A school-supplies distributor needs a four-wheel Arduino robot car kit for programming lessons. Pupils assemble it from ready-made units with hand tools and no soldering, then write code that drives it round a room and turns it away from walls. The distributor tenders the contract every year, so our price is reopened each time.

The cars run on smooth, dry indoor floors. Pupils pick them up by a wheel, knock them, and take them apart for the next class.

The lessons fix three things. The controller is a Nano-type 5 V module, 22 × 59 mm, with two rows of 15 pins at 2.54 mm pitch, 15.24 mm apart. The breadboard has 170 points and measures 45 × 35 × 8.5 mm. Power comes from AA cells (IEC LR6, up to 14.5 × 50.5 mm), 4.5 V in all.

The maker has moulding, sheet-metal, machining and electronics shops, and regular suppliers of castings, extrusions, gears, springs, cables and motors.

| Need | Target or limit |
|---|---|
| Volume | 10,000 kits a year |
| Factory price, without cells | €18 at most |
| Storage tray, car with its wires on | 250 × 190 × 130 mm |
| Mass with cells | 600 g at most |
| Payload | 200 g |
| Speed on the flat, no payload, new cells | 0.4 to 0.6 m/s |
| Turning | on the spot with payload, friction up to 0.8, until the cells are half used |
| Clearance under the body | 15 mm at least |
| Wall ahead, sensed without touch | 0.1 to 3 m |
| Touch at the middle of the front | sensed at 1.5 N or less |
| Sideways push at a tyre's edge | 30 N, no lasting bend |

## Design

## What the wheels must push against

I take 0.5 kg for the car and 0.2 kg for the payload, 6.9 N in all. Straight running on a smooth floor needs little. The hard case is turning on the spot, when every tyre scrubs sideways. The hard structural case is the 30 N push at a tyre's edge.

## Turning without a steering axle

| Layout | At the brief's limits | Verdict |
|---|---|---|
| Steered front axle | cannot turn about its own centre | out |
| Two driven wheels, two plain | with even weight each tyre grips with 0.8 × 1.72 = 1.37 N; the car swings about its plain axle, not its own centre, and each driven tyre must push 1.37 × 114/134 = 1.17 N | out |
| Four driven wheels, the two sides run against each other | 1.37 × 114/182 = 0.86 N a tyre | chosen |

The wheelbase is 114 mm and the track 142 mm. With 25 mm tyres the car is 167 mm wide. At 32.5 mm radius and with even weight the turn needs 0.86 × 0.0325 = 0.028 N·m a wheel. A square 142 mm layout would need 0.032.

The lowest piece under the body reaches 13 mm below the axle, so 15 mm of clearance needs at least a 56 mm wheel. I use 65 mm.

## One drive, used four times

Geared brushed motors suit the price: one drive serves all four corners, so its moulds make 40,000 sets a year. The size 130 motor turns 7,700 rpm at 4.5 V. The speed band then allows ratios from 44:1 to 65:1. I choose 26/8 × 36/9 × 27/18 × 33/12 = 53.6, which gives 144 rpm and 0.49 m/s running free.

| Torque at a wheel | N·m |
|---|---|
| Needed to turn, empty / loaded | 0.020 / 0.028 |
| One motor at 0.35 A, for good | 0.014 |
| One motor stalled at 0.9 A: 0.0019 × 53.6 × 0.66 × 0.75/0.95 | 0.053 |
| Four together, new cells (estimate, to be tested) | 0.035 |
| Four together, half-used cells (estimate, to be tested) | 0.022 |

The last line falls short. Closing the gap needs 53.6 × 0.028/0.022 = 68:1, and 0.38 m/s is too slow. I keep 53.6, and the miss bars release until the front axle is moved back to shorten the wheelbase: at 75 mm on the same track, with even weight, a loaded turn needs 1.37 × 75/161 × 0.0325 = 0.021 N·m a wheel. That is barely under the estimated 0.022, so if the test falls short the ratio must rise too, within the speed band. The rear axle must stay where it is, or a payload beside the cells would tip the car backwards; the deck must then be laid out afresh, and the car tested for turning on half-used cells, and for tipping when it starts, brakes or carries its payload at one end.

A stock hobby gearmotor would save the moulds, but its shaft is 5.4 mm with flats 3.7 mm apart. In acetal at 65 MPa that section yields at 10.4 mm³ × 65 = 0.68 N·m, or 21 N at the tyre's edge. We therefore mould our own gearbox. A round 5.8 mm journal runs on 5 mm into the hub and takes the bending. Its cored section holds 18.3 × 65 = 1.19 N·m, or 37 N. The flats beyond it drive, and see only the rest of the bending.

All gears but the motor pinion stack on two axes 11.25 mm apart: a 2 mm steel pin and the output shaft. Acetal meets nylon at every tooth mesh.

## Hanging the drives from the deck

The deck is one moulding, 110 × 208.5 × 2.5 mm. A cut sheet would need no mould, but would need separate posts, a front block and seats for the cell holder. At this volume and price the moulding wins. With 200 g spread across its width midway between the drive screws, 114 mm apart, it sags about 0.2 mm (103 mm net width, 2,200 MPa).

An aluminium angle joins each gearbox to the deck. Pupils undo these screws often, and aluminium takes M3 threads directly. Sawing it from an extrusion avoids a casting die, and mirrored holes let one piece fit every corner. A 30 N push outward at the floor puts 30 × 48.5/4.9 = 297 N on the deck screw, which is 19 MPa on the ABS under its head. It also bends the deck: over the block's 22 mm width alone, 1455/22.9 = 64 MPa, above ABS's yield. How far the load spreads must be worked out, and ribs added if that is too little.

## Seeing the wall, then feeling it

A low-cost infrared distance sensor falls well short of 3 m. An ultrasonic module covers 2 to 400 cm, so it stands at the front in a moulded foot.

The bumper slides 2.5 mm on two posts and carries a lever switch under a fixed ramp. Its spring gives 0.4 N at rest and 0.65 N at the stop, and the touch trips near 1 N by estimate. The spring absorbs 0.0013 J of the 0.09 J that the loaded car brings at 0.5 m/s, so two rails meet hard stops.

## Keeping the controller alive on three cells

Four starting motors pull the cells down, so a step-up converter feeds the 5 V side, with capacitors behind it. The slide switch cuts the whole supply, behind a resettable 2 A fuse. Each motor has its own driver and a resettable 0.5 A fuse.

One jammed wheel may not trip its fuse, and after a quarter of an hour its motor could reach about 86 °C, an estimate to be tested, and burn a pupil. So each motor has a thermal cut-out glued to its can, between the plus tag and its lead, rated to open at 55 °C. Before release it must be tested to open before the can is hot enough to burn, and to stay shut in ordinary driving. Four of them add to the price.

Motors, thermal cut-outs, drivers, controller, breadboard, ranger, cell holder, switches, plugs and screws are bought.

## Pieces and how they are made

| Pieces | Material | Process | What it asks of the shape |
|---|---|---|---|
| Deck, bumper, skid, ranger foot, rims | ABS | injection moulding | draft, mostly 0.6°; cored thick places |
| Gearbox case and cover | ABS | injection moulding | gear room and motor pocket open at the seam |
| Motor pinion, idler, output shaft | acetal | injection moulding | gates off the running faces |
| Crown and cluster gears | PA6 | injection moulding | gates sunk in the webs |
| Motor strap, nut plate | TPU | injection moulding | thin, even walls |
| Tyres | natural rubber | pressed | tread in four segments; stripped off a core |
| Motor blocks | aluminium 6061-T6 | sawn angle, drilled, tapped | constant section |
| Carrier board | FR4, two layers | etched and soldered | leaded parts on top |
| Bumper spring | stainless steel 304 | coiled | plain cylinder |
| Label | PVC | die cut | flat |

## Leads, assembly and repair

The factory builds the drives and solders the board and leads. Each motor's pair runs under the deck, up through its middle and into a keyed plug. The plugs stand in one row of seven behind the ranger.

The pupil's order is:

1. Fix the ranger and bumper to the deck.
2. Set each drive on its pegs and fit its one screw from above.
3. Screw on the cell holder and carrier board, then push in the plugs.
4. Add the controller, breadboard and jumpers.
5. Push on the wheels and fit their screws.
6. Fit the cells and stick on the label.

One deck screw and one plug free a drive for repair.

## Check against the brief

| Need | Verdict |
|---|---|
| 10,000 a year | moulds, sawn angle and bought modules suit it; shop and supplier capacity to be worked out |
| €18 | not costed, and must be before we tender; served by one drive design, brushed motors, sawn blocks and the one-piece deck |
| Tray, 250 × 190 × 130 mm | met: 219.5 × 167 mm, about 114 mm high over the wire loops |
| Controller, breadboard, cells | met: 15-way sockets 15.24 mm apart; 45 × 35 mm breadboard; 15.3 mm bays for 14.5 mm cells, 3 × 1.5 = 4.5 V |
| 600 g | to be tested; estimate 500 g |
| 200 g payload | to be tested; about 0.2 mm sag at mid-deck, but boards and cells leave free deck mainly beside the cells and at the front corners |
| 0.4 to 0.6 m/s | to be tested; 0.49 running free |
| Turning on the spot, loaded | missed on half-used cells, so the wheelbase must be shortened; new cells, and arcs on half-used ones, to be tested |
| 15 mm clearance | met: 19.5 mm, under the nut plates |
| Wall at 0.1 to 3 m | module rated for 0.02 to 4 m; slanting walls and floor echoes to be tested |
| Touch at 1.5 N | to be tested; estimate 1 N |
| 30 N at a tyre | shaft holds about 35 N with the wheel's load added; hub, gearbox and deck to be tested |
| Lifted by a wheel | shaft sees 6.9 × 0.056 = 0.39 N·m of its 1.19; the rest to be tested |

Weak spots, accepted unless called open:

- The bumper covers the middle 56.6 mm of a 167 mm car, so a wheel can meet a chair leg unfelt.
- Reversing all four motors at speed may draw 4.5 A for a tenth of a second, above the 3 A rating of the switch and cell plug. Open: both need a higher rating, or the drivers a lower limit.
- The rear wheels carry about two thirds of the weight, so their motors draw more in a turn.
- A knock on the ranger from behind is held mainly by its two lower screws. Open: if a knock test breaks it, the arms must reach its upper holes.
- The wheel, board, foot and bumper screws form their threads in plastic, and the breadboard is stuck down, so these joints wear with each rebuild. Open: the distributor must say how many to test for; the remedy is threaded inserts in thicker posts, a tapped metal end on the wheel shafts, which are too thin for inserts, and a screwed breadboard.
- The four motor plugs are alike and can be swapped.
- The idler runs acetal on acetal on the output shaft, and relies on grease.

The model doesn't show the shorter wheelbase needed before release: it still has the 114 mm one and the deck laid out for it. Nor are the converter, drivers and fuses drawn yet.

design.py (build123d, millimetres) builds the pieces and their assembly, and ends with product, the parts list, where each made piece names the folder of its shop programs. Its other words: bodies: what moves as one, the first standing still; joins: how the copies of a body hold; joints: a tree, each at 0 in the pose drawn; stops: copies that meet at the end of a range; couples: gears, screws, belts and cables; followers: pushed along until they touch; rolls: how it runs on the floor; springs: their two ends; cables: drawn only; order: each copy with the way it comes from, and how far; show: about six seconds of the product at work; along: threaded on before the wire is fixed; yearly: how many are made in a year; spec: the ratings, loads, sizes and flows of such a product; drives: what moves each axis; tools: tool points with their payload. Part 1 of 3:

FILE: design.py
"""Four-wheel Arduino robot car: skid-steered, four 54:1 gearmotors, ultrasonic ranger, sprung bumper, three AA cells.

x to the right, y to the rear, z up; the origin is on the floor between the wheels.
"""
import math

from build123d import *


DRAFT = 0.6
PITCH = 2.54  # headers, sockets and breadboard: 0.1 inch grid
PIN, PIN_GRIP = 0.64, 0.6  # square header pin, and the contact that grips it
M3_CLEAR, NUT_AF, NUT_H, NUT_COLLAR = 3.4, 5.5, 2.4, 4  # ISO 273, ISO 10511 M3
SINK_D, SINK_H = 6.8, 1.9  # countersink for ISO 10642 M3
PILOT_29, PILOT_22, CLEAR_22 = 2.35, 1.8, 2.4  # holes for 2.9 and 2.2 thread-forming screws

# Axles
WHEELBASE, TRACK, WHEEL_D = 114, 142, 65
AXLE_Y, AXLE_Z = WHEELBASE / 2, WHEEL_D / 2
CORNERS = {"front left": (-1, -1), "front right": (1, -1), "rear left": (-1, 1), "rear right": (1, 1)}

# Tyre and rim; z runs outward along the axle
TYRE_W, TYRE_WALL, TREAD_W, TREAD_H, TREAD_ROWS, CROWN_R = 25, 2, 23.6, 0.9, 28, 31
SEAM_W, SEAM_H = 0.5, 0.3  # the bead round the middle of the tread
CHEVRON = [(1, -3.1), (5.6, -0.7), (5.6, 3.1), (1, 0.7)]  # across, along the tread
SHOULDER_FROM, SHOULDER_L = 7.3, 4.3
RIM_D, RIM_WALL, RIM_W, BEAD_D = 48.4, 1.5, 25, 47  # the bead is stretched onto the rim
SEAT_D, SEAT_RIBS = 51, 15  # ribs between the tyre's beads
HUB_D, SOCKET_DEPTH, GRIP_L = 10.5, 11, 6
HUB_PRESS, HUB_PLAY = 0.02, 0.04  # on the shaft's flats, and on its round journal behind them
SMALL_SCREW_L, HUB_FLOOR, HUB_WELL = 7, 1.6, 5  # the wheel's screw, and the hub under and round its head
SPOKES, SPOKE_FACE, SPOKE_T, SPOKE_ROOT, SPOKE_TIP = 5, 10.5, 2, 12.5, 4  # star of ribbed spokes

# Gearbox; x runs from the output shaft to the motor, z outward along the shaft from the seam
GEARBOX_X = 45
CASE_H, CASE_WALL, NOSE_R = 22.5, 1.3, 9
CASE_DEPTH, COVER_DEPTH = 8.7, 10
NOSE, STEP, NECK_END = -CASE_H / 2, 27.2, 37
BOLT_X, BOLT_PITCH, BOLT_HOLE = 20, 17.5, 3.2  # standard TT gearmotor mounting
CASE_SCREW_X, CASE_SCREW_Y, CASE_SCREW_SEAT = 24, 6.3, 7.9
HOOK_X, HOOK_L, HOOK_W, STRAP_T, STRAP_W, STRAP_STRETCH = 32, 3.6, 4, 0.9, 7, 0.4
SHAFT_D, SHAFT_FLATS, SHAFT_OUT = 5.4, 3.7, 21.8  # the section of the standard TT shaft, single-ended
SHAFT_PLAY, SHAFT_DRAFT, HUB_END = 0.16, 0.6, SHAFT_OUT - SOCKET_DEPTH
CASE_JOURNAL, COVER_JOURNAL, COVER_JOURNAL_DRAFT = 4.7, 5.8, 0.5  # the thin end passes the crown gear by 0.44
GEAR_PIN_D, GEAR_PIN_L, GEAR_PIN_Z = 2, 18, -7.6  # ISO 2338

# Gear train, 26/8 x 36/9 x 27/18 x 33/12 = 53.6, greased with its bores; teeth, profile shift and the heights of each wheel
MODULE, CROWN_MODULE, BACKLASH, TIP_RELIEF, END_PLAY = 0.5, 0.6, 0.08, 0.04, 0.1
PINION_TEETH, PINION_SHIFT, PINION_L = 8, 0.3, 5
CROWN_TEETH, CROWN_BACK, CROWN_ROOT, CROWN_TIP = 26, -4.7, -3.35, -2.05
CROWN_FLANKS = [(7.3, 0.42, 0.27), (8.3, 0.76, 0.22)]  # radius, half thickness at root and tip
CROWN_PINION, CROWN_SLEEVE = (9, 0.3, CROWN_ROOT, 1.2), 3.5
IDLER_WHEEL, IDLER_PINION = (36, -0.3, -1.6, 0.6), (18, 0, 0.6, 5.7)
CLUSTER_WHEEL, CLUSTER_PINION = (27, 0, 3.5, 5.4), (12, 0.3, 5.4, 8.2)
OUTPUT_WHEEL = (33, -0.3, 5.8, 8.2)
DIMPLE_D, DIMPLE_H, GATE_D = 2.2, 0.4, 0.9  # a gear's gate lies sunk in its web, off the faces that run
CROWN_GATE, IDLER_GATE, CLUSTER_GATE = 4.5, 6.3, 4.2
PIN_X = MODULE * (CROWN_PINION[0] + IDLER_WHEEL[0]) / 2
RATIO = CROWN_TEETH / PINION_TEETH * IDLER_WHEEL[0] / CROWN_PINION[0] * CLUSTER_WHEEL[0] / IDLER_PINION[0] * OUTPUT_WHEEL[0] / CLUSTER_PINION[0]

# Size 130 motor; z runs along its shaft from the front face
MOTOR_X, MOTOR_D, MOTOR_FLATS, CAN_L, CAN_T, CAP_L, CAP_BOSS = 27, 20, 15, 20, 0.5, 5, 2
MOTOR_SHAFT_D, MOTOR_SHAFT_L, MOTOR_NOSE_D, MOTOR_NOSE_L = 2, 9.5, 6, 1.6
KNURL_D, KNURL_ROOT, KNURL_TEETH = 2.1, 1.86, 12  # straight knurl on the shaft's end
TAG_X, TAG_Z, TAG_OUT = 5.5, -22.5, 10
CUTOUT_W, CUTOUT_H, CUTOUT_FROM, CUTOUT_TO = 6, 2.8, -23.6, -10.6  # thermal cut-out on the can
CUTOUT_TIP = (6.5, 11.5, -19)  # the end of its free leg, which takes the plus lead
MOTOR_RPM, MOTOR_STALL, GEAR_EFFICIENCY = 7700, 0.0019, 0.66  # at 4.5 V; N m
FREE_AMPS, RATED_AMPS, STALL_AMPS = 0.15, 0.35, 1.1  # the motor's own
HOLD_AMPS, PEAK_AMPS, CELL_AMPS = 0.5, 0.9, 3  # what its fuse holds for good; stalled behind bridge, fuse and leads; the most that the cells drive through four stalled motors

# Motor block, an angle between gearbox and deck, and its nut plate
BLOCK_MIDDLE, BLOCK_W, BLOCK_T, BLOCK_H = 15.5, 22, 5, 28  # its middle lies behind the axle
FLANGE_W, FLANGE_T = 18, 4.5  # between the gearbox and the deck
BLOCK_FACE = GEARBOX_X - CASE_DEPTH
PEG_HOLE, PEG_PLAY, PEG_L, PEG_SPAN, PEG_OUT = 3, 0.1, 2, 14, 3.5  # one peg of the gearbox and two of the deck locate each block
NUT_PLATE_T, NUT_PLATE_H, SLEEVE_D, SLEEVE_BORE, SLEEVE_L = 1.5, 26, 6, 2.8, 4  # its sleeves
DECK_SCREW_X, DECK_SCREW_BACK = 49, 18.5  # behind each axle

# Deck
DECK_W, DECK_T, DECK_TOP = 110, 2.5, 51
DECK_Z = DECK_TOP - DECK_T
DECK_FRONT, DECK_REAR, DECK_END_R, DECK_CORNER_R = -84, 124.5, 120, 8
FINGER_SLOT = (12, 19.6, -79.5, -75.5)  # x0, x1, y0, y1
FOOT_SLOT = (-10.4, 10.4, -70.2, -61)
PLUG_NOTCH = (-5.8, 5.8, -63, -58.4)  # under the foot, for the ranger's plug
CABLE_SLOT = (2, 12.5, -50.6, -45.6)  # one on each side, for the leads and plugs of ranger and bumper
SIDE_SLOT = (-51.3, -45, -9, 21)
SPARE_SLOT = (21.5, 28.4, -41.2, -38)
SPARE_HOLES = [(30.7, -53, 3.8), (30.7, -60, 3.8), (-5, 28.5, 2.5), (28, 112, 2.5)]
LEAD_HOLES, LEAD_HOLE_D = [(-5.2, 1.2), (0.6, 1.2)], 4.2
PLUG_SLOT, LEAD_NECK = (-7.5, 3, -11, -4), 2.8  # a motor's plug passes here, and its leads slip back into their hole
POSTS, POST_D, POST_H = [(-44, -29.5), (44, -29.5), (-28.2, 20), (42, 40.5)], 6, 6  # the rear two
PILOTS, PILOT_POST_D, PILOT_HOLE = [(-23, -37), (21.5, -33)], 3.6, 2.2  # two pegged posts locate the board and bear its sockets
LABEL_AT, LABEL_SIZE, LABEL_T = (-38, -55.2), (25.5, 23.5), 0.2

# Front block and bumper
APRON_W, APRON_FACE, APRON_Z, APRON_WALL = 42.8, -81.7, 31.65, 1.6
APRON_END, STOP_Y, STOP_X = -45, -47.2, 17.6  # two flanges at its rear take the bumper's blow
RECESS_W, RECESS_TOP = 18.6, 45.5
BUMPER_W, BUMPER_FLAT, BUMPER_FRONT, BUMPER_SWEEP, BUMPER_BACK = 56.6, 36, -95, -88.3, -86
BUMPER_Z, BUMPER_TOP, NOTCH_FRONT = 29, 36.5, -92
TONGUE_TOP, TONGUE_END, TRAVEL = 31.5, -58, 2.5
GUIDE_X, GUIDE_Y, GUIDE_D, GUIDE_END, GUIDE_PLAY, WASHER_T = 14.2, -71.3, 5.8, 28.85, 0.6, 0.8
SPRING_D, SPRING_WIRE, SPRING_Y, SPRING_FITTED, SPRING_FREE = 4, 0.3, -66, 14, 18
SPRING_Z, SPRING_END = TONGUE_TOP + SPRING_D / 2 + 0.05, SPRING_Y + SPRING_FITTED
SPRING_POCKET = SPRING_FITTED + 0.4  # holds the spring squeezed until the deck's blade takes it over
BLADE_T, BLADE_L, BLADE_Z, BLADE_RAMP = 2, 5, 27.5, 3.3
SKID_D, SKID_Y, SKID_STEM = 6.5, -90.3, 3
SWITCH_W, SWITCH_D, SWITCH_H, SWITCH_CAP, SWITCH_FACE, SWITCH_Z = 17.4, 6, 10, 0.6, -85, 32
SWITCH_HOLE_X, SWITCH_HOLE_Z, SWITCH_TAG_X, SWITCH_TAG_Z = 6.8, 7.7, 2, 7
LEVER_X, LEVER_Z, LEVER_L, LEVER_W, LEVER_RISE = 4.5, 10.8, 9.2, 3.4, 13
RAMP_ANGLE = 38  # lowers the lever 1.95; the switch trips at 1 and bears 2.6

RANGER_W, RANGER_H, RANGER_T, RANGER_FACE, RANGER_Z = 52.5, 25.5, 1.6, -67, 57.4
RANGER_HOLE, RANGER_HOLE_IN = 1.8, 1.8  # at its corners
HORN_D, HORN_BORE, HORN_L, HORN_X, HORN_Z, MESH_DEPTH = 18.8, 15.2, 10, 15.8, 12.6, 4
HEADER_BACK, HEADER_DROP = RANGER_T + PITCH + 1.5, 6  # its pins bend down behind their spacer
FOOT_W, FOOT_END, FOOT_SCREW_X, FOOT_SCREW_Y = 16, -51, 4.6, -55.5  # its tail and screws
ARM_T, ARM_Z, ARM_TOP, BUTTRESS_H, BUTTRESS_L = 3.4, 56.6, 66, 16, 10  # behind the ranger
RANGER_SCREW_X, RANGER_SCREW_L, RANGER_SCREW_CLEAR = RANGER_W / 2 - RANGER_HOLE_IN, 6, 2.2  # from behind, their tapered ends through its two lower holes
SMALL_RANGER_PITCH = 40  # the arms also have the holes of the 45 x 20 HC-SR04
PLUG_L, PLUG_PLAY, PLUG_KEY = 14, 0.15, 1.2

# Carrier board and what stands on it
BOARD_W, BOARD_FRONT, BOARD_REAR, BOARD_T = 95, -33, 44.5, 1.6
BOARD_STEP, BOARD_WINDOW = (-22, 27), (-11.5, 8.5, -21.5, 38.5)
BOARD_TAB = (-26, 27.5, -46)  # carries the sockets, in the open behind the ranger
BOARD_Z = DECK_TOP + POST_H
BOARD_TOP = BOARD_Z + BOARD_T
BOARD_SCREW_HOLE, PAD_HOLE, LEAD_PAD_HOLE = 3.2, 1, 0.8
MCU_AT, MCU_W, MCU_L, MCU_T, SOCKET_H = (-28.2, -2.4), 21.6, 58.5, 1.6, 5
MCU_PINS, MCU_ROWS, MCU_FIRST = 15, 15.24, -24.6
MCU_Z = BOARD_TOP + SOCKET_H
MCU_LAMPS, MCU_LAMP_Y, MCU_RESISTOR_Y, ICSP_Y = (-5.3, -1.7, 1.7, 5.3), 12.5, 20, 26
BREAD_AT, BREAD_W, BREAD_L, BREAD_H, BREAD_PAD, BREAD_ROWS = (29, 14), 35, 45, 8.5, 0.5, 17
BREAD_TOP = BOARD_TOP + BREAD_PAD + BREAD_H
BREAD_COLUMNS = [side * (1.5 + k) * PITCH for side in (-1, 1) for k in range(5)]
POWER_AT, POWER_SIZE, POWER_LEG_Y, POWER_THROW = (29.6, -23.5), (14.5, 6, 9.5), -4.8, 2.5
CAPACITOR_AT, CAPACITOR_D, CAPACITOR_H, CAPACITOR_LEADS = (44, -18), 4.6, 9.5, 2
RED_LAMP_AT, RED_LAMP_LIFT, CLEAR_LAMP_AT, CLEAR_LAMP_LIFT = (17.3, -14.7), 2, (33.5, 40.5), 8
LAMP_RESISTOR_AT, RESISTOR_SPAN = (39.2, -18.5), 10.16
HANGING_XS, HANGING_PAD_Y, HANGING_Y = (35.5, 39), -29.5, -36.5
HEADERS = {"bread supply": (-43, -19.3), "link out": (-42.6, 12.7), "link in": (-13.8, 11), "ranger signals": (-13.8, -17.5)}  # first of two pins
PH = dict(pitch=2, ends=3.9, depth=4.5, back=1.7, height=6, mated=8, pin=0.5, drill=0.75)  # JST PH, top entry
XH = dict(pitch=2.5, ends=4.9, depth=5.75, back=2.35, height=7, mated=9.8, pin=0.64, drill=1)  # JST XH, top entry
SOCKET_ROW = {"ranger": (PH, 4), "front left": (PH, 2), "rear left": (PH, 2), "rear right": (PH, 2), "front right": (PH, 2), "cells": (XH, 2), "bumper": (PH, 3)}  # kind, ways
SOCKET_FIRST, SOCKET_PITCH, SOCKET_Y, SOCKET_WALL, SOCKET_FLOOR = -17.5, 7, -40, 0.5, 1.8

# Cell holder, bought with its contacts and leads; y runs along the cells from its front face
HOLDER_W, HOLDER_L, HOLDER_H, HOLDER_WALL, HOLDER_FLOOR = 52, 58, 16.2, 1.5, 1.8
HOLDER_Y, HOLDER_TILT, HOLDER_FOOT = 62.7, 6, 1.2
CELL_D, CELL_L, CELL_PITCH, CELL_Z = 14.3, 50.3, 17, 9  # IEC LR6
EYELET_D, EYELET_SINK, EYELET_HEAD, LINK_T, LINK_W = 3, 0.4, 0.5, 0.3, 8
CELL_SPRING_D, CELL_SPRING_WIRE, CELL_SPRING_COILS = 7.4, 0.6, 3  # conical, 8 free: 10 N on this cell and 7.5 N on the shortest
SPRING_SEAT = HOLDER_WALL + LINK_T
CELL_SPRING_FITTED = HOLDER_L - 2 * SPRING_SEAT - EYELET_HEAD - CELL_L
SIDE_H, DIVIDER_T, LEAD_X, LEAD_Z = 13.5, 1.4, 10.2, 3.4
LIP_YS, MIDDLE_LIP_YS, LIP_L, LIP_Z, LIP_REACH = (11.5, 46.5), (23, 35), 6, 12.2, 6.55  # 0.3 over each side of the thinnest cell
POLE_RIB = 1.3  # keeps a reversed cell off the plus contact
HOLDER_AT = Location((0, HOLDER_Y, DECK_TOP), (HOLDER_TILT, 0, 0))
HOLDER_SCREWS = [(side * CELL_PITCH, HOLDER_L / 2) for side in (-1, 1)]
NUT_SEAT, NUT_GRIP = -HOLDER_FOOT - 2.2, 5.42  # ribs grip each nut in its pocket

UP = (Align.CENTER, Align.CENTER, Align.MIN)
CUT = Mode.SUBTRACT


# ---------------------------------------------------------------- features

def drafted(plan, z0, z1, mode=Mode.ADD, draft=DRAFT):
    """Extrudes a plan from z0, where it has its size, to z1, narrowing by the draft."""
    for face in plan.faces():
        face = face if face.normal_at().Z > 0 else -face
        prism = Solid.extrude_taper(face, (0, 0, abs(z1 - z0)), draft)
        add(Pos(0, 0, z0) * (prism if z1 > z0 else prism.mirror(Plane.XY)), mode=mode)


def rib(x0, x1, y0, y1, z0, z1, mode=Mode.ADD, r=0, draft=DRAFT):
    """A drafted rectangular wall, pad or pocket."""
    with BuildSketch() as plan:
        with Locations(((x0 + x1) / 2, (y0 + y1) / 2)):
            RectangleRounded(abs(x1 - x0), abs(y1 - y0), r) if r else Rectangle(abs(x1 - x0), abs(y1 - y0))
    drafted(plan.sketch, z0, z1, mode, draft)


def boss(x, y, d, z0, z1, mode=Mode.ADD, draft=DRAFT):
    """A drafted round boss or cored hole, d across at z0."""
    radii = [d / 2, d / 2 - abs(z1 - z0) * math.tan(math.radians(draft))]
    with Locations((x, y, min(z0, z1))):
        Cone(*(radii if z1 > z0 else radii[::-1]), abs(z1 - z0), align=UP, mode=mode)


def rod(x, y, d, z0, z1, mode=Mode.ADD):
    """A plain round pin or hole."""
    with Locations((x, y, min(z0, z1))):
        Cylinder(d / 2, abs(z1 - z0), align=UP, mode=mode)


def slab(x0, x1, y0, y1, z0, z1, mode=Mode.ADD):
    """A plain block or pocket between two corners."""
    with Locations(((x0 + x1) / 2, (y0 + y1) / 2, (z0 + z1) / 2)):
        Box(abs(x1 - x0), abs(y1 - y0), abs(z1 - z0), mode=mode)


def turned(points, mode=Mode.ADD):
    """Revolves a half section (radius, z) about z."""
    with BuildSketch(Plane.XZ) as section:
        Polygon(*points, align=None)
    add(Solid.revolve(section.sketch.face(), 360, Axis.Z), mode=mode)


def lead_in(x, y, d, z, way, size=0.3):
    """Chamfers the mouth at z of a hole that runs on toward way (1 up, -1 down)."""
    boss(x, y, d + 2 * size + 0.2, z - way * 0.1, z + way * (size + 0.1), CUT, 45)


def peg(x, y, d, z0, z1, lead=0.4):
    """A drafted locating peg with a chamfered end."""
    end = z1 - math.copysign(lead, z1 - z0)
    boss(x, y, d, z0, end)
    boss(x, y, d - 2 * abs(end - z0) * math.tan(math.radians(DRAFT)), end, z1, draft=40)


def gate_dimple(x, z):
    """A recess in a gear's underside at z, with the stub of its pin gate."""
    boss(x, 0, DIMPLE_D, z, z + DIMPLE_H, CUT, 15)
    rod(x, 0, GATE_D, z + DIMPLE_H, z + 0.1)


def flatted(d, flats):
    """A circle with two flats across y."""
    with BuildSketch() as plan:
        Circle(d / 2)
        Rectangle(d + 1, flats, mode=Mode.INTERSECT)
    return plan.sketch


def polar(r, angle):
    return r * math.cos(angle), r * math.sin(angle)


def spur(teeth, shift, z0, z1, gap_at=None, module=MODULE):
    """Adds a 20 degree involute wheel. A tooth lies on +x, or a gap at the angle gap_at."""
    alpha, pitch = math.radians(20), module * teeth / 2
    base, root = pitch * math.cos(alpha), pitch - module * (1.25 - shift)
    tip = pitch + module * (1 + shift) - (TIP_RELIEF if teeth < 10 else 0)  # the small pinions would come to a point
    involute = lambda a: math.tan(a) - a
    thickness = module * (math.pi / 2 + 2 * shift * math.tan(alpha)) - BACKLASH / 2
    half = lambda r: thickness / (2 * pitch) + involute(alpha) - involute(math.acos(base / max(r, base)))
    start = max(root, base)
    radii = (start, 0.55 * start + 0.45 * tip, tip)
    with BuildSketch() as tooth:
        with BuildLine():
            for side in (-1, 1):
                ThreePointArc(*[polar(r, side * half(r)) for r in radii])
                Line(polar(start, side * half(start)), polar(root - 0.3, side * half(start)))
            ThreePointArc(polar(tip, -half(tip)), (tip, 0), polar(tip, half(tip)))
            Line(polar(root - 0.3, -half(start)), polar(root - 0.3, half(start)))
        make_face()
    with BuildSketch(Plane.XY.offset(z0)) as wheel:
        Circle(root)
        with PolarLocations(0, teeth, 0 if gap_at is None else gap_at + 180 / teeth):
            add(tooth.sketch)
    extrude(wheel.sketch, z1 - z0, dir=(0, 0, 1))


def wire(points, d):
    """Adds a round lead through the points, its corners bent."""
    with BuildLine() as path:
        FilletPolyline(*points, radius=1.6 * d)
    with BuildSketch(Plane(points[0], z_dir=Vector(points[1]) - Vector(points[0]))) as section:
        Circle(d / 2)
    sweep(section.sketch, path.wire())


# ---------------------------------------------------------------- deck and bumper

LEVER_AT = Vector(LEVER_X, SWITCH_FACE + SWITCH_D / 2, SWITCH_Z + LEVER_Z)
RAMP_X = LEVER_X - LEVER_L * math.cos(math.radians(LEVER_RISE))
RAMP_Z = LEVER_AT.Z + LEVER_L * math.sin(math.radians(LEVER_RISE)) + 0.2
DECK_SCREWS = [(sx * DECK_SCREW_X, sy * AXLE_Y + DECK_SCREW_BACK) for sx, sy in CORNERS.values()]
BLOCK_PEGS = [(end * PEG_SPAN / 2, PEG_OUT) for end in (-1, 1)]


def make_deck():
    bow = DECK_END_R - math.sqrt(DECK_END_R ** 2 - DECK_W ** 2 / 4)
    with BuildPart() as deck:
        with BuildSketch() as plan:
            with BuildLine():
                for end, way in ((DECK_FRONT, 1), (DECK_REAR, -1)):
                    ThreePointArc((-DECK_W / 2, end + way * bow), (0, end), (DECK_W / 2, end + way * bow))
                for side in (-1, 1):
                    Line((side * DECK_W / 2, DECK_FRONT + bow), (side * DECK_W / 2, DECK_REAR - bow))
            make_face()
            fillet(plan.vertices(), DECK_CORNER_R)
        drafted(plan.sketch, DECK_Z, DECK_TOP, draft=1)
        fillet(deck.faces().sort_by(Axis.Z)[-1].edges(), 0.4)

        # Front block: an apron under the nose, recessed for the bumper switch
        rib(-APRON_W / 2, APRON_W / 2, APRON_FACE, APRON_END, DECK_Z, APRON_Z, r=1.2)
        rib(-APRON_W / 2 + APRON_WALL - 0.1, APRON_W / 2 - APRON_WALL + 0.1, APRON_FACE + APRON_WALL, STOP_Y, APRON_Z, DECK_Z, CUT)
        rib(-STOP_X, STOP_X, STOP_Y - 2, APRON_END + 2, APRON_Z, DECK_Z, CUT)
        with BuildSketch(Plane.XZ.offset(-APRON_FACE + 1)):
            with Locations((0, APRON_Z - 1)):
                Trapezoid(RECESS_W + 0.3, RECESS_TOP - APRON_Z + 1, 90 - DRAFT, align=(Align.CENTER, Align.MIN))
        extrude(amount=-APRON_WALL - 1.5, mode=CUT)

        # Ramp that presses the switch's lever as the bumper goes back
        ramp_y, ramp_l = LEVER_AT.Y + LEVER_W / 2, TRAVEL + 0.3
        rib(RAMP_X - 0.6, RAMP_X + 1, APRON_FACE + 1, ramp_y + 5, DECK_Z, RAMP_Z - ramp_l * math.tan(math.radians(RAMP_ANGLE)))
        with Locations(Location((RAMP_X, ramp_y, RAMP_Z), (-RAMP_ANGLE, 0, 0))):
            slab(-1, 1.4, -0.5, 4, -3, 0, CUT)

        # Guide posts of the bumper
        for side in (-1, 1):
            boss(side * GUIDE_X, GUIDE_Y, GUIDE_D + 1.6, DECK_Z, APRON_Z)
            peg(side * GUIDE_X, GUIDE_Y, GUIDE_D, APRON_Z, GUIDE_END)
            boss(side * GUIDE_X, GUIDE_Y, PILOT_29 + 0.05, GUIDE_END, DECK_Z - 1, CUT, 0.5)
            lead_in(side * GUIDE_X, GUIDE_Y, PILOT_29, GUIDE_END, 1)

        # Blade that roofs the bumper's spring and bears its whole end coil; its ramp picks the spring up as the bumper is raised
        rib(-BLADE_T / 2, BLADE_T / 2, PLUG_NOTCH[3] + 1, SPRING_END + BLADE_L, DECK_Z, BLADE_Z)
        with Locations(Location((0, SPRING_END, SPRING_Z), (DRAFT, 0, 0))):
            slab(-2, 2, -SPRING_FITTED, 0, -10, SPRING_D / 2 + 0.3, CUT)
        with BuildSketch(Plane.YZ):
            Polygon((SPRING_END - 0.2, TONGUE_TOP), (SPRING_END - 0.2, BLADE_Z), (SPRING_END + BLADE_RAMP, BLADE_Z), align=None)
        extrude(amount=BLADE_T, both=True, mode=CUT)

        # Posts of the carrier board; pegs that locate the board and the motor blocks
        for x, y in POSTS:
            boss(x, y, POST_D, DECK_TOP, BOARD_Z)
            boss(x, y, PILOT_29 + 0.05, BOARD_Z, DECK_Z + 1.3, CUT, 0.5)
            lead_in(x, y, PILOT_29, BOARD_Z, -1)
        for x, y in PILOTS:
            boss(x, y, PILOT_POST_D, DECK_TOP, BOARD_Z)
            peg(x, y, PILOT_HOLE - 0.2, BOARD_Z, BOARD_TOP + 0.8, 0.6)
        for sx, sy in CORNERS.values():
            for along, out in BLOCK_PEGS:
                peg(sx * (BLOCK_FACE + out), sy * AXLE_Y + BLOCK_MIDDLE + along, PEG_HOLE - PEG_PLAY, DECK_Z, DECK_Z - PEG_L)

        # Wedges and nut bosses under the tilted cell holder
        seats = [(HOLDER_AT * Pos(x, y, -HOLDER_FOOT)).position for x, y in HOLDER_SCREWS]
        for x in (-HOLDER_W / 2 + 2, 0, HOLDER_W / 2 - 2):
            rib(x - 0.8, x + 0.8, HOLDER_Y + 8, HOLDER_Y + HOLDER_L - 4, DECK_TOP, DECK_TOP + 8)
        for seat in seats:
            boss(seat.X, seat.Y, 10.4, DECK_TOP, DECK_TOP + 4)
        with Locations(HOLDER_AT):
            slab(-HOLDER_W / 2, HOLDER_W / 2, 4, HOLDER_L, 0, 12, CUT)
            for x, y in HOLDER_SCREWS:
                rod(x, y, 11.6, -HOLDER_FOOT, 1, CUT)
        for (x, y), seat in zip(HOLDER_SCREWS, seats):
            with BuildPart(mode=CUT):
                with BuildSketch() as pocket:
                    with Locations((seat.X, seat.Y + 0.35)):
                        RegularPolygon(NUT_AF / 2 + 0.2, 6, major_radius=False, rotation=30)
                drafted(pocket.sketch, DECK_Z, DECK_TOP + 1)
                with BuildSketch(Plane.XZ.offset(-seat.Y - 0.35)):
                    for side in (-1, 1):
                        Polygon(*[(seat.X + side * reach, z) for reach, z in ((NUT_AF / 2 + 0.3, DECK_Z), (NUT_AF / 2 + 0.3, DECK_TOP + 1), (NUT_GRIP / 2, DECK_TOP + 1), (NUT_GRIP / 2, DECK_Z + 0.7))][::side], align=None)
                extrude(amount=0.6, both=True, mode=CUT)
                with Locations(HOLDER_AT):
                    rod(x, y, 12, NUT_SEAT, 2, CUT)
            rod(seat.X, seat.Y + 0.1, M3_CLEAR + 0.1, DECK_Z, DECK_TOP + 4, CUT)

        # Slots and holes
        pairs = [slot for x0, x1, y0, y1 in (FINGER_SLOT, CABLE_SLOT) for slot in ((x0, x1, y0, y1), (-x1, -x0, y0, y1))]
        with BuildSketch(Plane.XY.offset(DECK_Z)):
            for x0, x1, y0, y1 in (*pairs, FOOT_SLOT, PLUG_NOTCH, SIDE_SLOT, SPARE_SLOT, PLUG_SLOT):
                with Locations(((x0 + x1) / 2, (y0 + y1) / 2)):
                    RectangleRounded(x1 - x0, y1 - y0, 0.8)
            for x, y, d in SPARE_HOLES:
                with Locations((x, y)):
                    Circle(d / 2)
            with Locations(*LEAD_HOLES):
                Circle(LEAD_HOLE_D / 2)
                Rectangle(LEAD_NECK, 6, align=(Align.CENTER, Align.MAX))
            with Locations(*DECK_SCREWS):
                Circle(M3_CLEAR / 2)
            with Locations(*[(side * FOOT_SCREW_X, FOOT_SCREW_Y) for side in (-1, 1)]):
                Circle(CLEAR_22 / 2)
            with Locations(*[(x, HANGING_Y) for x in HANGING_XS]):
                Circle(0.6)
        extrude(amount=DECK_T, mode=CUT)
    return deck.part


def make_label():
    with BuildPart() as label:
        with BuildSketch():
            RectangleRounded(*LABEL_SIZE, 2.5)
        extrude(amount=LABEL_T)
    return label.part


def make_bumper():
    half, wall = BUMPER_W / 2, 2
    with BuildPart() as bumper:
        with BuildSketch() as bar:
            Polygon((-half, BUMPER_BACK), (-half, BUMPER_SWEEP), (-BUMPER_FLAT / 2, BUMPER_FRONT), (BUMPER_FLAT / 2, BUMPER_FRONT),
                    (half, BUMPER_SWEEP), (half, BUMPER_BACK), align=None)
            fillet(bar.vertices(), 1)
        drafted(bar.sketch, BUMPER_Z, BUMPER_TOP)
        fillet(bumper.faces().sort_by(Axis.Z)[-1].edges(), 0.6)
        rib(-RECESS_W / 2, RECESS_W / 2, NOTCH_FRONT, BUMPER_BACK + 2, BUMPER_TOP, TONGUE_TOP, CUT)

        # Tongue under the front block, with two long rails that guide and stop it and two fingers in the deck's slots
        rail, tail = APRON_W / 2 - APRON_WALL - 0.15, SPRING_END + 3
        rib(-APRON_W / 2, APRON_W / 2, BUMPER_BACK - 1.5, tail, BUMPER_Z, TONGUE_TOP, r=1)
        rib(-rail + 3, rail - 3, TONGUE_END, tail + 2, TONGUE_TOP, BUMPER_Z, CUT, r=1)
        for side in (-1, 1):
            rib(side * (rail - 1.5), side * rail, FINGER_SLOT[2] + 0.6, STOP_Y - TRAVEL, TONGUE_TOP, TONGUE_TOP + 3.5)
            rib(side * (FINGER_SLOT[0] + 1), side * (FINGER_SLOT[1] - 0.8), FINGER_SLOT[2], FINGER_SLOT[2] + 1.5, TONGUE_TOP, DECK_TOP - 0.3, draft=0.5)
            with BuildSketch() as pocket:
                Polygon(*[(side * x, y) for x, y in ((RECESS_W / 2 + wall, BUMPER_BACK - wall), (RECESS_W / 2 + wall, BUMPER_FRONT + wall),
                                                     (BUMPER_FLAT / 2 - 0.6, BUMPER_FRONT + wall), (half - 4.7, BUMPER_BACK - wall - 1), (half - 4.7, BUMPER_BACK - wall))][::side], align=None)
            drafted(pocket.sketch, BUMPER_Z, BUMPER_TOP - wall, CUT)
            with BuildSketch(Plane.XY.offset(BUMPER_Z)):  # the spring holds the slot's rear end against the post
                slot = GUIDE_D + TRAVEL + 0.4
                with Locations((side * GUIDE_X, GUIDE_Y + GUIDE_D / 2 - slot / 2)):
                    SlotOverall(slot, GUIDE_D + GUIDE_PLAY, rotation=90)
            extrude(amount=TONGUE_TOP - BUMPER_Z, mode=CUT)

        # Pocket of the return spring, shut at both ends; the deck's blade comes through a slit in its rear wall and floor
        trough, slit, top = SPRING_D / 2 + 0.2, BLADE_T / 2 + 0.25, SPRING_Z + SPRING_D / 2
        pocket_end, slit_end = SPRING_Y + SPRING_POCKET, SPRING_END + BLADE_L + 0.8
        rib(-trough - 1.4, trough + 1.4, SPRING_Y - 1.6, slit_end + 2, BUMPER_Z, top)
        rib(-trough, trough, SPRING_Y - 0.02, pocket_end, top, TONGUE_TOP, CUT)
        rib(-slit, slit, SPRING_END - TRAVEL - 0.4, slit_end, top, BUMPER_Z, CUT)
        rib(-trough - 0.4, trough + 0.4, SPRING_Y - 0.42, pocket_end + 0.4, top, top - 0.6, CUT, draft=40)
        rib(-slit - 0.4, slit + 0.4, SPRING_END - 1, slit_end + 0.4, top, top - 0.6, CUT, draft=40)

        # Pad of the switch, and slotted uprights on which its height is set
        back = SWITCH_FACE + SWITCH_D
        rib(-SWITCH_W / 2, SWITCH_W / 2, SWITCH_FACE, back + 1, TONGUE_TOP, SWITCH_Z)
        for side in (-1, 1):
            x = side * SWITCH_HOLE_X
            rib(x - 2.6, x + 2.6, back - 0.02, back + 2, TONGUE_TOP, SWITCH_Z + SWITCH_H)
            rib(x - CLEAR_22 / 2, x + CLEAR_22 / 2, back - 1, back + 3, SWITCH_Z + SWITCH_H, SWITCH_Z + SWITCH_HOLE_Z - CLEAR_22 / 2, CUT)
        rod(0, SKID_Y, SKID_STEM + 0.08, BUMPER_Z, TONGUE_TOP, CUT)
    return bumper.part


def make_skid():
    with BuildPart() as skid:
        Sphere(SKID_D / 2)
        split(bisect_by=Plane.XY, keep=Keep.BOTTOM)
        turned([(0, 0), (SKID_STEM / 2, 0), (SKID_STEM / 2, 2.1), (SKID_STEM / 2 - 0.3, 2.5), (0, 2.5)])  # stem
    return skid.part


def coil(d, wire_d, length):
    with BuildPart() as spring:
        rod(0, 0, d, 0, length)
        rod(0, 0, d - 2 * wire_d, 0, length, CUT)
    return spring.part


def make_bumper_spring():
    return coil(SPRING_D, SPRING_WIRE, SPRING_FITTED)


def make_bumper_switch():
    """Lever switch; the origin is under the middle of its front face."""
    with BuildPart() as body:
        slab(-SWITCH_W / 2, SWITCH_W / 2, 0, SWITCH_D, 0, SWITCH_H - SWITCH_CAP)
        fillet(body.edges().filter_by(Axis.Y).group_by(Axis.Z)[0], 0.6)
        with Locations(Plane.XZ):
            for side in (-1, 1):
                rod(side * SWITCH_HOLE_X, SWITCH_HOLE_Z, PILOT_22, 0, -SWITCH_D, CUT)
                rod(side * SWITCH_HOLE_X, SWITCH_HOLE_Z, 2.6, 0, -1, CUT)
        slab(3, 4.4, 0, 1, 0.3, 2.6, CUT)
    return body.part


def make_switch_cap():
    with BuildPart() as cap:
        slab(-SWITCH_W / 2, SWITCH_W / 2, 0, SWITCH_D, SWITCH_H - SWITCH_CAP, SWITCH_H)
        fillet(cap.edges().filter_by(Axis.Z), 0.8)
        with BuildSketch(Plane.XY.offset(SWITCH_H - SWITCH_CAP)):
            with Locations(*[(side * 5.4, 1) for side in (-1, 1)]):
                SlotOverall(2.8, 1.2)
        extrude(amount=SWITCH_CAP, mode=CUT)
        for y in (SWITCH_D / 2 - LEVER_W / 2 - 0.45, SWITCH_D / 2 + LEVER_W / 2 + 0.45):
            slab(LEVER_X - 0.9, LEVER_X + 0.9, y - 0.4, y + 0.4, SWITCH_H - SWITCH_CAP, LEVER_Z + 0.7)
        with Locations(Plane.XZ):
            rod(LEVER_X, LEVER_Z, 0.9, 0, -SWITCH_D, CUT)
    return cap.part


def make_switch_key():
    with BuildPart() as key:
        slab(3, 4.4, -0.3, 1, 0.3, 2.6)
    return key.part


def make_switch_tag():
    with BuildPart() as tag:
        slab(-0.2, 0.2, 0, 3, -1, 1)
    return tag.part


def make_switch_lever():
    with BuildPart() as lever:
        with Locations(Location((0, 0, 0), (0, LEVER_RISE, 0))):
            slab(-LEVER_L, 0, -LEVER_W / 2, LEVER_W / 2, -0.2, 0.2)
        with Locations(Plane.XZ):
            rod(0, 0, 1.3, -LEVER_W / 2, LEVER_W / 2)
            rod(0, 0, 0.8, -LEVER_W / 2 - 0.85, LEVER_W / 2 + 0.85)
    return lever.part


# ---------------------------------------------------------------- wheels

def tyre_section(depth, width, bead, shoulder):
    """A crowned section (radius, z), depth under the top of the tread, with round shoulders."""
    with BuildSketch(Plane.XZ) as section:
        with Locations((WHEEL_D / 2 - CROWN_R, 0)):
            Circle(CROWN_R - depth)
        with Locations((bead, 0)):
            Rectangle(WHEEL_D, width, align=(Align.MIN, Align.CENTER), mode=Mode.INTERSECT)
        fillet(section.vertices().filter_by(lambda v: v.X > bead + 1 and abs(v.Y) > 1), shoulder)
    return section.sketch


def make_tyre():
    with BuildPart() as row:
        with BuildSketch(Plane.ZY.offset(-WHEEL_D / 2 - 1)):
            for side in (-1, 1):
                Polygon(*[(side * across, along) for across, along in CHEVRON][::side], align=None)
                with Locations((side * (SHOULDER_FROM + TYRE_W / 2) / 2, 0.6)):
                    Rectangle(TYRE_W / 2 - SHOULDER_FROM, SHOULDER_L)
        extrude(amount=6.6, dir=(-1, 0, 0))
        extrude(tyre_section(0.1, TREAD_W, BEAD_D / 2, 0.8), SHOULDER_L, both=True, mode=Mode.INTERSECT)
    with BuildPart() as tyre:
        revolve(tyre_section(TREAD_H, TYRE_W, BEAD_D / 2, 2.4), Axis.Z)
        with PolarLocations(0, TREAD_ROWS, 180 / TREAD_ROWS):
            add(row.part)
        groove = WHEEL_D / 2 - TREAD_H
        turned([(groove - 0.1, -SEAM_W), (groove + SEAM_H, -SEAM_W / 2), (groove + SEAM_H, SEAM_W / 2), (groove - 0.1, SEAM_W)])
        revolve(tyre_section(TREAD_H + TYRE_WALL, TYRE_W - 2 * TYRE_WALL, BEAD_D / 2 - 1, 1), Axis.Z, mode=CUT)  # hollow
    return tyre.part


HUB_Z = GEARBOX_X + HUB_END - TRACK / 2
SPOKE_BACK = SPOKE_FACE - SPOKE_T
WHEEL_SCREW_Z = HUB_Z + SOCKET_DEPTH + HUB_FLOOR


def make_rim():
    slope = math.tan(math.radians(DRAFT))
    outer, inner, half = RIM_D / 2, RIM_D / 2 - RIM_WALL, RIM_W / 2
    with BuildPart() as rim:
        turned([(outer, 0), (outer - half * slope, half - 0.4), (outer - 0.5, half), (inner, half), (inner - 0.4, half - 0.5), (inner - 0.5, SPOKE_BACK),
                (inner - 0.15, -half + 0.8), (inner + 0.2, -half), (outer - 0.5, -half), (outer - half * slope, -half + 0.4)])
        with PolarLocations(0, SEAT_RIBS):
            for way in (-1, 1):
                rib(outer - 1, SEAT_D / 2, -0.6, 0.6, 0, way * (TYRE_W / 2 - TYRE_WALL))
        with BuildSketch() as star:
            with PolarLocations(0, SPOKES):
                Polygon((4, -SPOKE_ROOT / 2), (inner + 0.3, -SPOKE_TIP / 2), (inner + 0.3, SPOKE_TIP / 2), (4, SPOKE_ROOT / 2), align=None)
            Circle(HUB_D / 2 - 0.1)
            fillet([v for v in star.vertices() if Vector(v).length < inner / 2], 2)
        extrude(Pos(0, 0, SPOKE_BACK) * star.sketch, SPOKE_T, dir=(0, 0, 1), mode=Mode.ADD)
        boss(0, 0, HUB_D, SPOKE_BACK, HUB_Z, draft=0.8)
        with PolarLocations(0, SPOKES):
            rib(HUB_D / 2 - 1.5, inner + 0.3, -0.65, 0.65, SPOKE_BACK, SPOKE_BACK - 7)
        turned([(5, SPOKE_FACE), (5.4, SPOKE_FACE - 0.7), (6.8, SPOKE_FACE - 0.7), (7.2, SPOKE_FACE)], CUT)
        # Socket: a round seat takes the wheel's bending on the shaft's full section, and the TT flats, 5.4 by 3.7, drive it; a screw keeps it on
        seat = outer_journal(HUB_END) + HUB_PLAY
        flats_z = HUB_Z + SOCKET_DEPTH - GRIP_L + 0.2
        extrude(Pos(0, 0, HUB_Z) * flatted(SHAFT_D - HUB_PRESS, SHAFT_FLATS - HUB_PRESS), SOCKET_DEPTH, dir=(0, 0, 1), mode=CUT)
        boss(0, 0, seat, HUB_Z, flats_z, CUT, COVER_JOURNAL_DRAFT)
        lead_in(0, 0, seat, HUB_Z, 1, 0.4)
        drafted(flatted(SHAFT_D + 0.2, SHAFT_FLATS + 0.5), flats_z, flats_z + 0.5, CUT, 35)
        rod(0, 0, CLEAR_22, HUB_Z, WHEEL_SCREW_Z, CUT)
        boss(0, 0, HUB_WELL, SPOKE_FACE, WHEEL_SCREW_Z, CUT)
    return rim.part


# ---------------------------------------------------------------- gearbox

def gearbox_half(way, depth, gear_room):
    """What case and cover share: shell, motor neck, strap hook and bolt holes. way is -1 for the case and 1 for the cover."""
    with BuildSketch() as plan:
        with Locations((NOSE, 0)):
            Rectangle(STEP - NOSE, CASE_H, align=(Align.MIN, Align.CENTER))
        fillet(plan.vertices().group_by(Axis.X)[0], NOSE_R)
    with BuildSketch() as room:
        with Locations((NOSE + CASE_WALL, 0)):
            Rectangle(BOLT_X - 2.9 - NOSE - CASE_WALL, CASE_H - 2 * CASE_WALL, align=(Align.MIN, Align.CENTER))
        fillet(room.vertices().group_by(Axis.X)[0], NOSE_R - CASE_WALL)
    with BuildPart() as half:
        with Locations(Plane.YZ):
            rod(0, 0, CASE_H - 0.2, STEP - 1, NECK_END + 1)
        rib(0, NECK_END, -CASE_H, CASE_H, 0, way * CASE_DEPTH, Mode.INTERSECT)
        drafted(plan.sketch, 0, way * depth)
        drafted(room.sketch, 0, way * (depth - CASE_WALL), CUT)
        boss(PIN_X, 0, 17.8, 0, way * (depth - CASE_WALL), CUT)
        rib(PIN_X, MOTOR_X - MOTOR_NOSE_L + 0.2, -3.7, 3.7, 0, way * gear_room, CUT)
        # Pocket and nose seat of the size 130 motor
        extrude(Plane.YZ.offset(MOTOR_X) * flatted(MOTOR_D + 0.2, MOTOR_FLATS + 0.1), NECK_END, dir=(1, 0, 0), mode=CUT)
        rib(MOTOR_X - 0.08, MOTOR_X + 4, -6, 6, 0, way * (MOTOR_FLATS + 0.1) / 2, CUT)
        with Locations(Plane.YZ):
            rod(0, 0, MOTOR_NOSE_D + 0.06, MOTOR_X - 3, MOTOR_X + 1, CUT)
        with BuildSketch(Plane.XZ):
            Polygon(*[(HOOK_X + x, way * (CASE_DEPTH + z)) for x, z in ((0, -0.1), (HOOK_L, -0.1), (HOOK_L, 0.4), (1.2, 1.7), (0, 1.7))][::way], align=None)
        extrude(amount=HOOK_W / 2, both=True)
        for side in (-1, 1):
            boss(BOLT_X, side * BOLT_PITCH / 2, BOLT_HOLE + 0.1, way * depth, 0, CUT, 0.5)
            rib(BOLT_X + 2.8, STEP - 1.5, side * 8.8, side * (CASE_H / 2 - 1.15), 0, way * 6.2, CUT)
    return half.part


def journal(z, d=SHAFT_D):
    """Diameter of the output shaft's drafted inner half: it carries the idler, and its thinner end runs in the case."""
    return d + 2 * (z + CASE_DEPTH) * math.tan(math.radians(SHAFT_DRAFT))


def outer_journal(z):
    """Diameter of its outer half, which runs in the cover and goes on into the wheel's hub."""
    return COVER_JOURNAL - 2 * (z - OUTPUT_WHEEL[3]) * math.tan(math.radians(COVER_JOURNAL_DRAFT))


def make_gearbox_case():
    floor, relief = -CASE_DEPTH + CASE_WALL, CROWN_BACK - 0.5
    with BuildPart() as case:
        add(gearbox_half(-1, CASE_DEPTH, CASE_DEPTH - CASE_WALL))
        peg(BLOCK_MIDDLE, 0, PEG_HOLE - PEG_PLAY, -CASE_DEPTH, -CASE_DEPTH - PEG_L)
        # Shaft bearing; its collar carries the idler and is cut back for the crown gear
        with BuildPart():
            boss(0, 0, SHAFT_D + 3.4, floor, IDLER_WHEEL[2] - END_PLAY)
            boss(PIN_X, 0, 17.8, 0, relief, CUT)
            rib(1, 6, -6, 6, 0, relief, CUT)
        boss(0, 0, journal(0) + SHAFT_PLAY + 0.15, 0, relief, CUT, 1)
        boss(0, 0, journal(0, CASE_JOURNAL) + SHAFT_PLAY, 0, -CASE_DEPTH, CUT, SHAFT_DRAFT)
        lead_in(0, 0, journal(relief, CASE_JOURNAL) + SHAFT_PLAY, relief, -1, 0.2)
        boss(PIN_X, 0, 4.4, floor, CROWN_BACK - END_PLAY)
        rod(PIN_X, 0, GEAR_PIN_D - 0.03, GEAR_PIN_Z, 0, CUT)
        lead_in(PIN_X, 0, GEAR_PIN_D, CROWN_BACK - END_PLAY, -1, 0.2)
        for side in (-1, 1):
            boss(CASE_SCREW_X, side * CASE_SCREW_Y, 3.7, 0, 1, draft=3)
            boss(CASE_SCREW_X, side * CASE_SCREW_Y, PILOT_22, 1, floor, CUT, 0.5)
    return case.part


def make_gearbox_cover():
    roof, thrust = COVER_DEPTH - CASE_WALL, OUTPUT_WHEEL[3] + END_PLAY
    with BuildPart() as cover:
        add(gearbox_half(1, COVER_DEPTH, 6.6))
        rib(NOSE - 1, NOSE + 1, -0.9, 0.9, 0, 1.4)
        boss(0, 0, COVER_JOURNAL + 2.8, roof, thrust)
        boss(0, 0, COVER_JOURNAL + 2.8, COVER_DEPTH, HUB_END - 0.5)
        rod(0, 0, COVER_JOURNAL + SHAFT_PLAY, 0, HUB_END, CUT)
        lead_in(0, 0, COVER_JOURNAL + SHAFT_PLAY, thrust, 1)
        boss(PIN_X, 0, 4.4, roof, thrust)
        boss(PIN_X, 0, 4.6, COVER_DEPTH, COVER_DEPTH + 1.6, draft=5)
        rod(PIN_X, 0, GEAR_PIN_D + 0.04, 0, GEAR_PIN_Z + GEAR_PIN_L + 0.3, CUT)
        lead_in(PIN_X, 0, GEAR_PIN_D, thrust, 1)
        for side in (-1, 1):
            boss(CASE_SCREW_X, side * CASE_SCREW_Y, 3.8, 0, 1.15, CUT, 3)
            boss(CASE_SCREW_X, side * CASE_SCREW_Y, 2.5, 0, CASE_SCREW_SEAT, CUT, 0.5)
            boss(CASE_SCREW_X, side * CASE_SCREW_Y, 4.4, COVER_DEPTH, CASE_SCREW_SEAT, CUT)
    return cover.part


def make_motor_pinion():
    with BuildPart() as pinion:
        spur(PINION_TEETH, PINION_SHIFT, 0, PINION_L, module=CROWN_MODULE)
        rod(0, 0, MOTOR_SHAFT_D - 0.01, 0, PINION_L, CUT)  # pressed on the motor's knurl, which bites into it
        lead_in(0, 0, MOTOR_SHAFT_D, 0, 1, 0.2)
    return pinion.part


def make_crown_gear():
    top = CLUSTER_WHEEL[2] - END_PLAY
    with BuildPart() as tooth:
        for radius, root, tip in CROWN_FLANKS:
            with BuildSketch(Plane.YZ.offset(radius)):
                Polygon((-root, CROWN_ROOT), (root, CROWN_ROOT), (tip, CROWN_TIP), (-tip, CROWN_TIP), align=None)
        loft()
    with BuildPart() as gear:
        rod(0, 0, 2 * CROWN_FLANKS[1][0] + 0.2, CROWN_BACK, CROWN_ROOT)
        with PolarLocations(0, CROWN_TEETH, 180 / CROWN_TEETH):
            add(tooth.part)
        spur(*CROWN_PINION, gap_at=180)
        boss(0, 0, CROWN_SLEEVE, CROWN_PINION[3], top)  # spaces the cluster gear
        rod(0, 0, GEAR_PIN_D + 0.1, CROWN_BACK, top, CUT)
        lead_in(0, 0, GEAR_PIN_D + 0.1, CROWN_BACK, 1, 0.2)
        gate_dimple(CROWN_GATE, CROWN_BACK)
    return gear.part

def make_idler_gear():
    with BuildPart() as gear:
        spur(*IDLER_WHEEL)
        spur(*IDLER_PINION)
        bore = journal(IDLER_PINION[3]) + 0.14
        boss(0, 0, bore, IDLER_PINION[3], IDLER_WHEEL[2], CUT, SHAFT_DRAFT)
        lead_in(0, 0, bore, IDLER_PINION[3], -1, 0.15)
        gate_dimple(IDLER_GATE, IDLER_WHEEL[2])
    return gear.part


def make_cluster_gear():
    foot = CLUSTER_WHEEL[2]
    with BuildPart() as gear:
        spur(*CLUSTER_WHEEL, gap_at=180)
        spur(*CLUSTER_PINION, gap_at=180)
        rod(0, 0, GEAR_PIN_D + 0.1, foot, CLUSTER_PINION[3], CUT)
        lead_in(0, 0, GEAR_PIN_D + 0.1, foot, 1, 0.1)
        gate_dimple(CLUSTER_GATE, foot)
    return gear.part


def make_output_shaft():
    neck, flats, half = IDLER_WHEEL[2] + 0.1, SHAFT_OUT - GRIP_L, SHAFT_FLATS / 2
    inner = [(journal(z, d) / 2, z) for z, d in ((0.4 - CASE_DEPTH, CASE_JOURNAL), (neck - 0.4, CASE_JOURNAL), (neck, SHAFT_D), (OUTPUT_WHEEL[2], SHAFT_D))]
    with BuildPart() as shaft:
        turned([(0, -CASE_DEPTH), (CASE_JOURNAL / 2 - 0.25, -CASE_DEPTH), *inner, (0, OUTPUT_WHEEL[2])])
        spur(*OUTPUT_WHEEL)
        boss(0, 0, COVER_JOURNAL, OUTPUT_WHEEL[3], flats, draft=COVER_JOURNAL_DRAFT)
        # The flats begin deep in the hub, and run out on ramps
        with BuildSketch(Plane.YZ):
            for side in (-1, 1):
                Polygon(*[(side * y, z) for y, z in ((half, flats), (half + 1.5, flats - 2), (half + 1.5, flats))][::side], align=None)
        extrude(amount=COVER_JOURNAL, both=True, mode=CUT)
        extrude(Pos(0, 0, flats) * flatted(SHAFT_D, SHAFT_FLATS), GRIP_L - 0.4, dir=(0, 0, 1))
        drafted(flatted(SHAFT_D, SHAFT_FLATS), SHAFT_OUT - 0.4, SHAFT_OUT, draft=30)
        # The screw's pilot and the core both stop short of the flats' root, which is solid
        boss(0, 0, PILOT_22, SHAFT_OUT, SHAFT_OUT + HUB_FLOOR - SMALL_SCREW_L - 0.5, CUT, 0.5)
        boss(0, 0, 2.5, -CASE_DEPTH, flats - 2.5, CUT, 0.5)
    return shaft.part


MOTOR_TAIL = MOTOR_X + CAN_L + CAP_L + CAP_BOSS
STRAP_END = MOTOR_TAIL - STRAP_STRETCH  # drawn short, so that it presses the motor into its seat


def make_motor_strap():
    eye, half = HOOK_X - 2.2, STRAP_W / 2
    inside = [(eye, CASE_DEPTH), (NECK_END + 2, CASE_DEPTH), (MOTOR_TAIL - CAP_BOSS + 0.4, MOTOR_FLATS / 2 + 0.05), (STRAP_END, 5.2)]
    outside = [(STRAP_END + STRAP_T, 5.5), (MOTOR_TAIL - CAP_BOSS + 0.9, MOTOR_FLATS / 2 + STRAP_T), (NECK_END + 2, CASE_DEPTH + STRAP_T), (eye, CASE_DEPTH + STRAP_T)]
    with BuildPart() as strap:
        with BuildSketch(Plane.XZ):
            Polygon(*inside, *[(x, -z) for x, z in inside[::-1]], *[(x, -z) for x, z in outside[::-1]], *outside, align=None)
        extrude(amount=half + 1, both=True)
        with BuildSketch():
            Polygon(*[(x, side * y) for side in (-1, 1) for x, y in ((eye, half + 1), (NECK_END + 1, half + 1), (NECK_END + 3, half), (MOTOR_TAIL + 2, half))[::-side]], align=None)
            with Locations((HOOK_X, 0)):
                Rectangle(HOOK_L + 0.4, HOOK_W + 0.4, align=(Align.MIN, Align.CENTER), mode=CUT)
        extrude(amount=COVER_DEPTH, both=True, mode=Mode.INTERSECT)
    return strap.part


# ---------------------------------------------------------------- size 130 motor

ROTOR_D, ROTOR_FROM, ROTOR_TO, BUSH_D = 12.6, -14.5, -5.5, 4.6
MOTOR_BACK = -CAN_L - CAP_L


def make_motor_can():
    with BuildPart() as can:
        extrude(flatted(MOTOR_D, MOTOR_FLATS), CAN_L, dir=(0, 0, -1))
        fillet(can.faces().sort_by(Axis.Z)[-1].edges(), 0.6)
        extrude(Pos(0, 0, -CAN_T) * flatted(MOTOR_D - 2 * CAN_T, MOTOR_FLATS - 2 * CAN_T), CAN_L, dir=(0, 0, -1), mode=CUT)
        rod(0, 0, MOTOR_NOSE_D, 0, MOTOR_NOSE_L)
        rod(0, 0, BUSH_D, -CAN_T, MOTOR_NOSE_L - 0.4, CUT)
        rod(0, 0, MOTOR_SHAFT_D + 0.6, 0, MOTOR_NOSE_L, CUT)
    return can.part


def make_motor_cap():
    with BuildPart() as cap:
        extrude(Pos(0, 0, -CAN_L) * flatted(MOTOR_D, MOTOR_FLATS), CAP_L, dir=(0, 0, -1))
        fillet(cap.faces().sort_by(Axis.Z)[0].edges(), 1)
        rod(0, 0, 10, MOTOR_BACK - CAP_BOSS, MOTOR_BACK)
        extrude(Pos(0, 0, -CAN_L) * flatted(MOTOR_D - 2.4, MOTOR_FLATS - 2.4), CAP_L - 1, dir=(0, 0, -1), mode=CUT)
        rod(0, 0, BUSH_D, MOTOR_BACK - 0.7, MOTOR_BACK + 1, CUT)
        rod(0, 0, MOTOR_SHAFT_D + 0.6, MOTOR_BACK - CAP_BOSS + 0.6, MOTOR_BACK, CUT)
        for side in (-1, 1):
            slab(side * TAG_X - 0.15, side * TAG_X + 0.15, 5, TAG_OUT, TAG_Z - 0.9, TAG_Z + 0.9, CUT)
    return cap.part


def make_motor_magnet():
    with BuildPart() as magnet:
        with BuildSketch(Plane.XY.offset(ROTOR_FROM - 1.5)):
            Circle(MOTOR_D / 2 - CAN_T)
            Circle(ROTOR_D / 2 + 0.4, mode=CUT)
            with Locations((3, 0)):
                Rectangle(MOTOR_D, 11.5, align=(Align.MIN, Align.CENTER), mode=Mode.INTERSECT)
        extrude(amount=ROTOR_TO - ROTOR_FROM + 3)
    return magnet.part


def make_motor_bush():
    with BuildPart() as bush:
        rod(0, 0, BUSH_D, 0, 1.7)
        rod(0, 0, MOTOR_SHAFT_D + 0.04, 0, 1.7, CUT)
    return bush.part


def make_motor_brush():
    """A solder tag whose leaf lies on the commutator."""
    with BuildPart() as brush:
        with BuildSketch(Plane.XY.offset(TAG_Z - 0.9)):
            Polygon((TAG_X + 0.15, TAG_OUT), (TAG_X - 0.15, TAG_OUT), (TAG_X - 0.15, 4.6), (2, 1.5), (2, -1.5), (2.2, -1.5), (2.2, 1.4), (TAG_X + 0.15, 4.5), align=None)
        extrude(amount=1.8)
    return brush.part


def make_motor_rotor():
    with BuildPart() as rotor:
        with BuildSketch(Plane.XY.offset(ROTOR_FROM)):
            Circle(ROTOR_D / 2)
            Circle(ROTOR_D / 2 - 0.9, mode=CUT)
            with PolarLocations(ROTOR_D / 2, 3, 60):
                Rectangle(3, 1.6, mode=CUT)
            with PolarLocations(ROTOR_D / 4 - 0.2, 3):
                Rectangle(ROTOR_D / 2 - 0.4, 1.8)
            Circle(2)
        extrude(amount=ROTOR_TO - ROTOR_FROM)
        rod(0, 0, MOTOR_SHAFT_D, MOTOR_BACK - 1.1, MOTOR_SHAFT_L - PINION_L)
        with BuildSketch(Plane.XY.offset(MOTOR_SHAFT_L - PINION_L)):
            Polygon(*[polar((KNURL_ROOT if k % 2 else KNURL_D) / 2, k * math.pi / KNURL_TEETH) for k in range(2 * KNURL_TEETH)], align=None)
        extrude(amount=PINION_L)
        rod(0, 0, 3.4, ROTOR_TO, -CAN_T - END_PLAY)
    return rotor.part


def make_motor_winding():
    with BuildPart() as winding:
        with BuildSketch(Plane.YZ.offset(2.1)):
            with Locations((0, (ROTOR_FROM + ROTOR_TO) / 2)):
                RectangleRounded(5, ROTOR_TO - ROTOR_FROM + 3.6, 1.8)
                Rectangle(1.8, ROTOR_TO - ROTOR_FROM, mode=CUT)
        extrude(amount=2.6)
    return winding.part


def make_motor_commutator():
    with BuildPart() as commutator:
        rod(0, 0, 4, MOTOR_BACK + 1 + END_PLAY, -CAN_L + 1)
        rod(0, 0, 6.5, -CAN_L + 1, -CAN_L + 2)
        rod(0, 0, MOTOR_SHAFT_D, MOTOR_BACK, -CAN_L + 2, CUT)
    return commutator.part


def make_thermal_cutout():
    """Glued to the motor's can; one leg is soldered to the plus tag, and the other takes the lead."""
    r, tag, (tip, out, z) = MOTOR_D / 2, TAG_X + 0.44, CUTOUT_TIP
    top = r + CUTOUT_H / 2
    with BuildPart() as cutout:
        slab(r - 0.5, r + CUTOUT_H, -CUTOUT_W / 2, CUTOUT_W / 2, CUTOUT_FROM, CUTOUT_TO)
        rod(0, 0, MOTOR_D, CUTOUT_FROM - 1, CUTOUT_TO + 1, CUT)  # its bed of glue follows the can
        wire([(top, 2, TAG_Z), (top, TAG_OUT + 1, TAG_Z), (tag, TAG_OUT + 1, TAG_Z), (tag, TAG_OUT - 1.7, TAG_Z)], 0.6)
        wire([(top, 2, z), (top, out - 2.5, z), (tip, out - 2.5, z), (tip, out, z)], 0.6)
    return cutout.part


def make_motor_capacitor():
    """Lies over the strap, across the motor's tags, and quiets the brushes."""
    y, z, leg = TAG_OUT + 0.6, TAG_Z + 6.5, TAG_X - 0.39
    with BuildPart() as capacitor:
        with Locations(Location((0, y, z), (90, 0, 0))):
            Cylinder(2.2, 2)
        fillet(capacitor.edges().filter_by(GeomType.CIRCLE), 0.7)
        for side in (-1, 1):
            wire([(side * 1.2, y, z), (side * 1.2, y, z - 2.8), (side * leg, y - 1, z - 4.6), (side * leg, y - 1, TAG_Z - 0.9)], 0.5)
    return capacitor.part
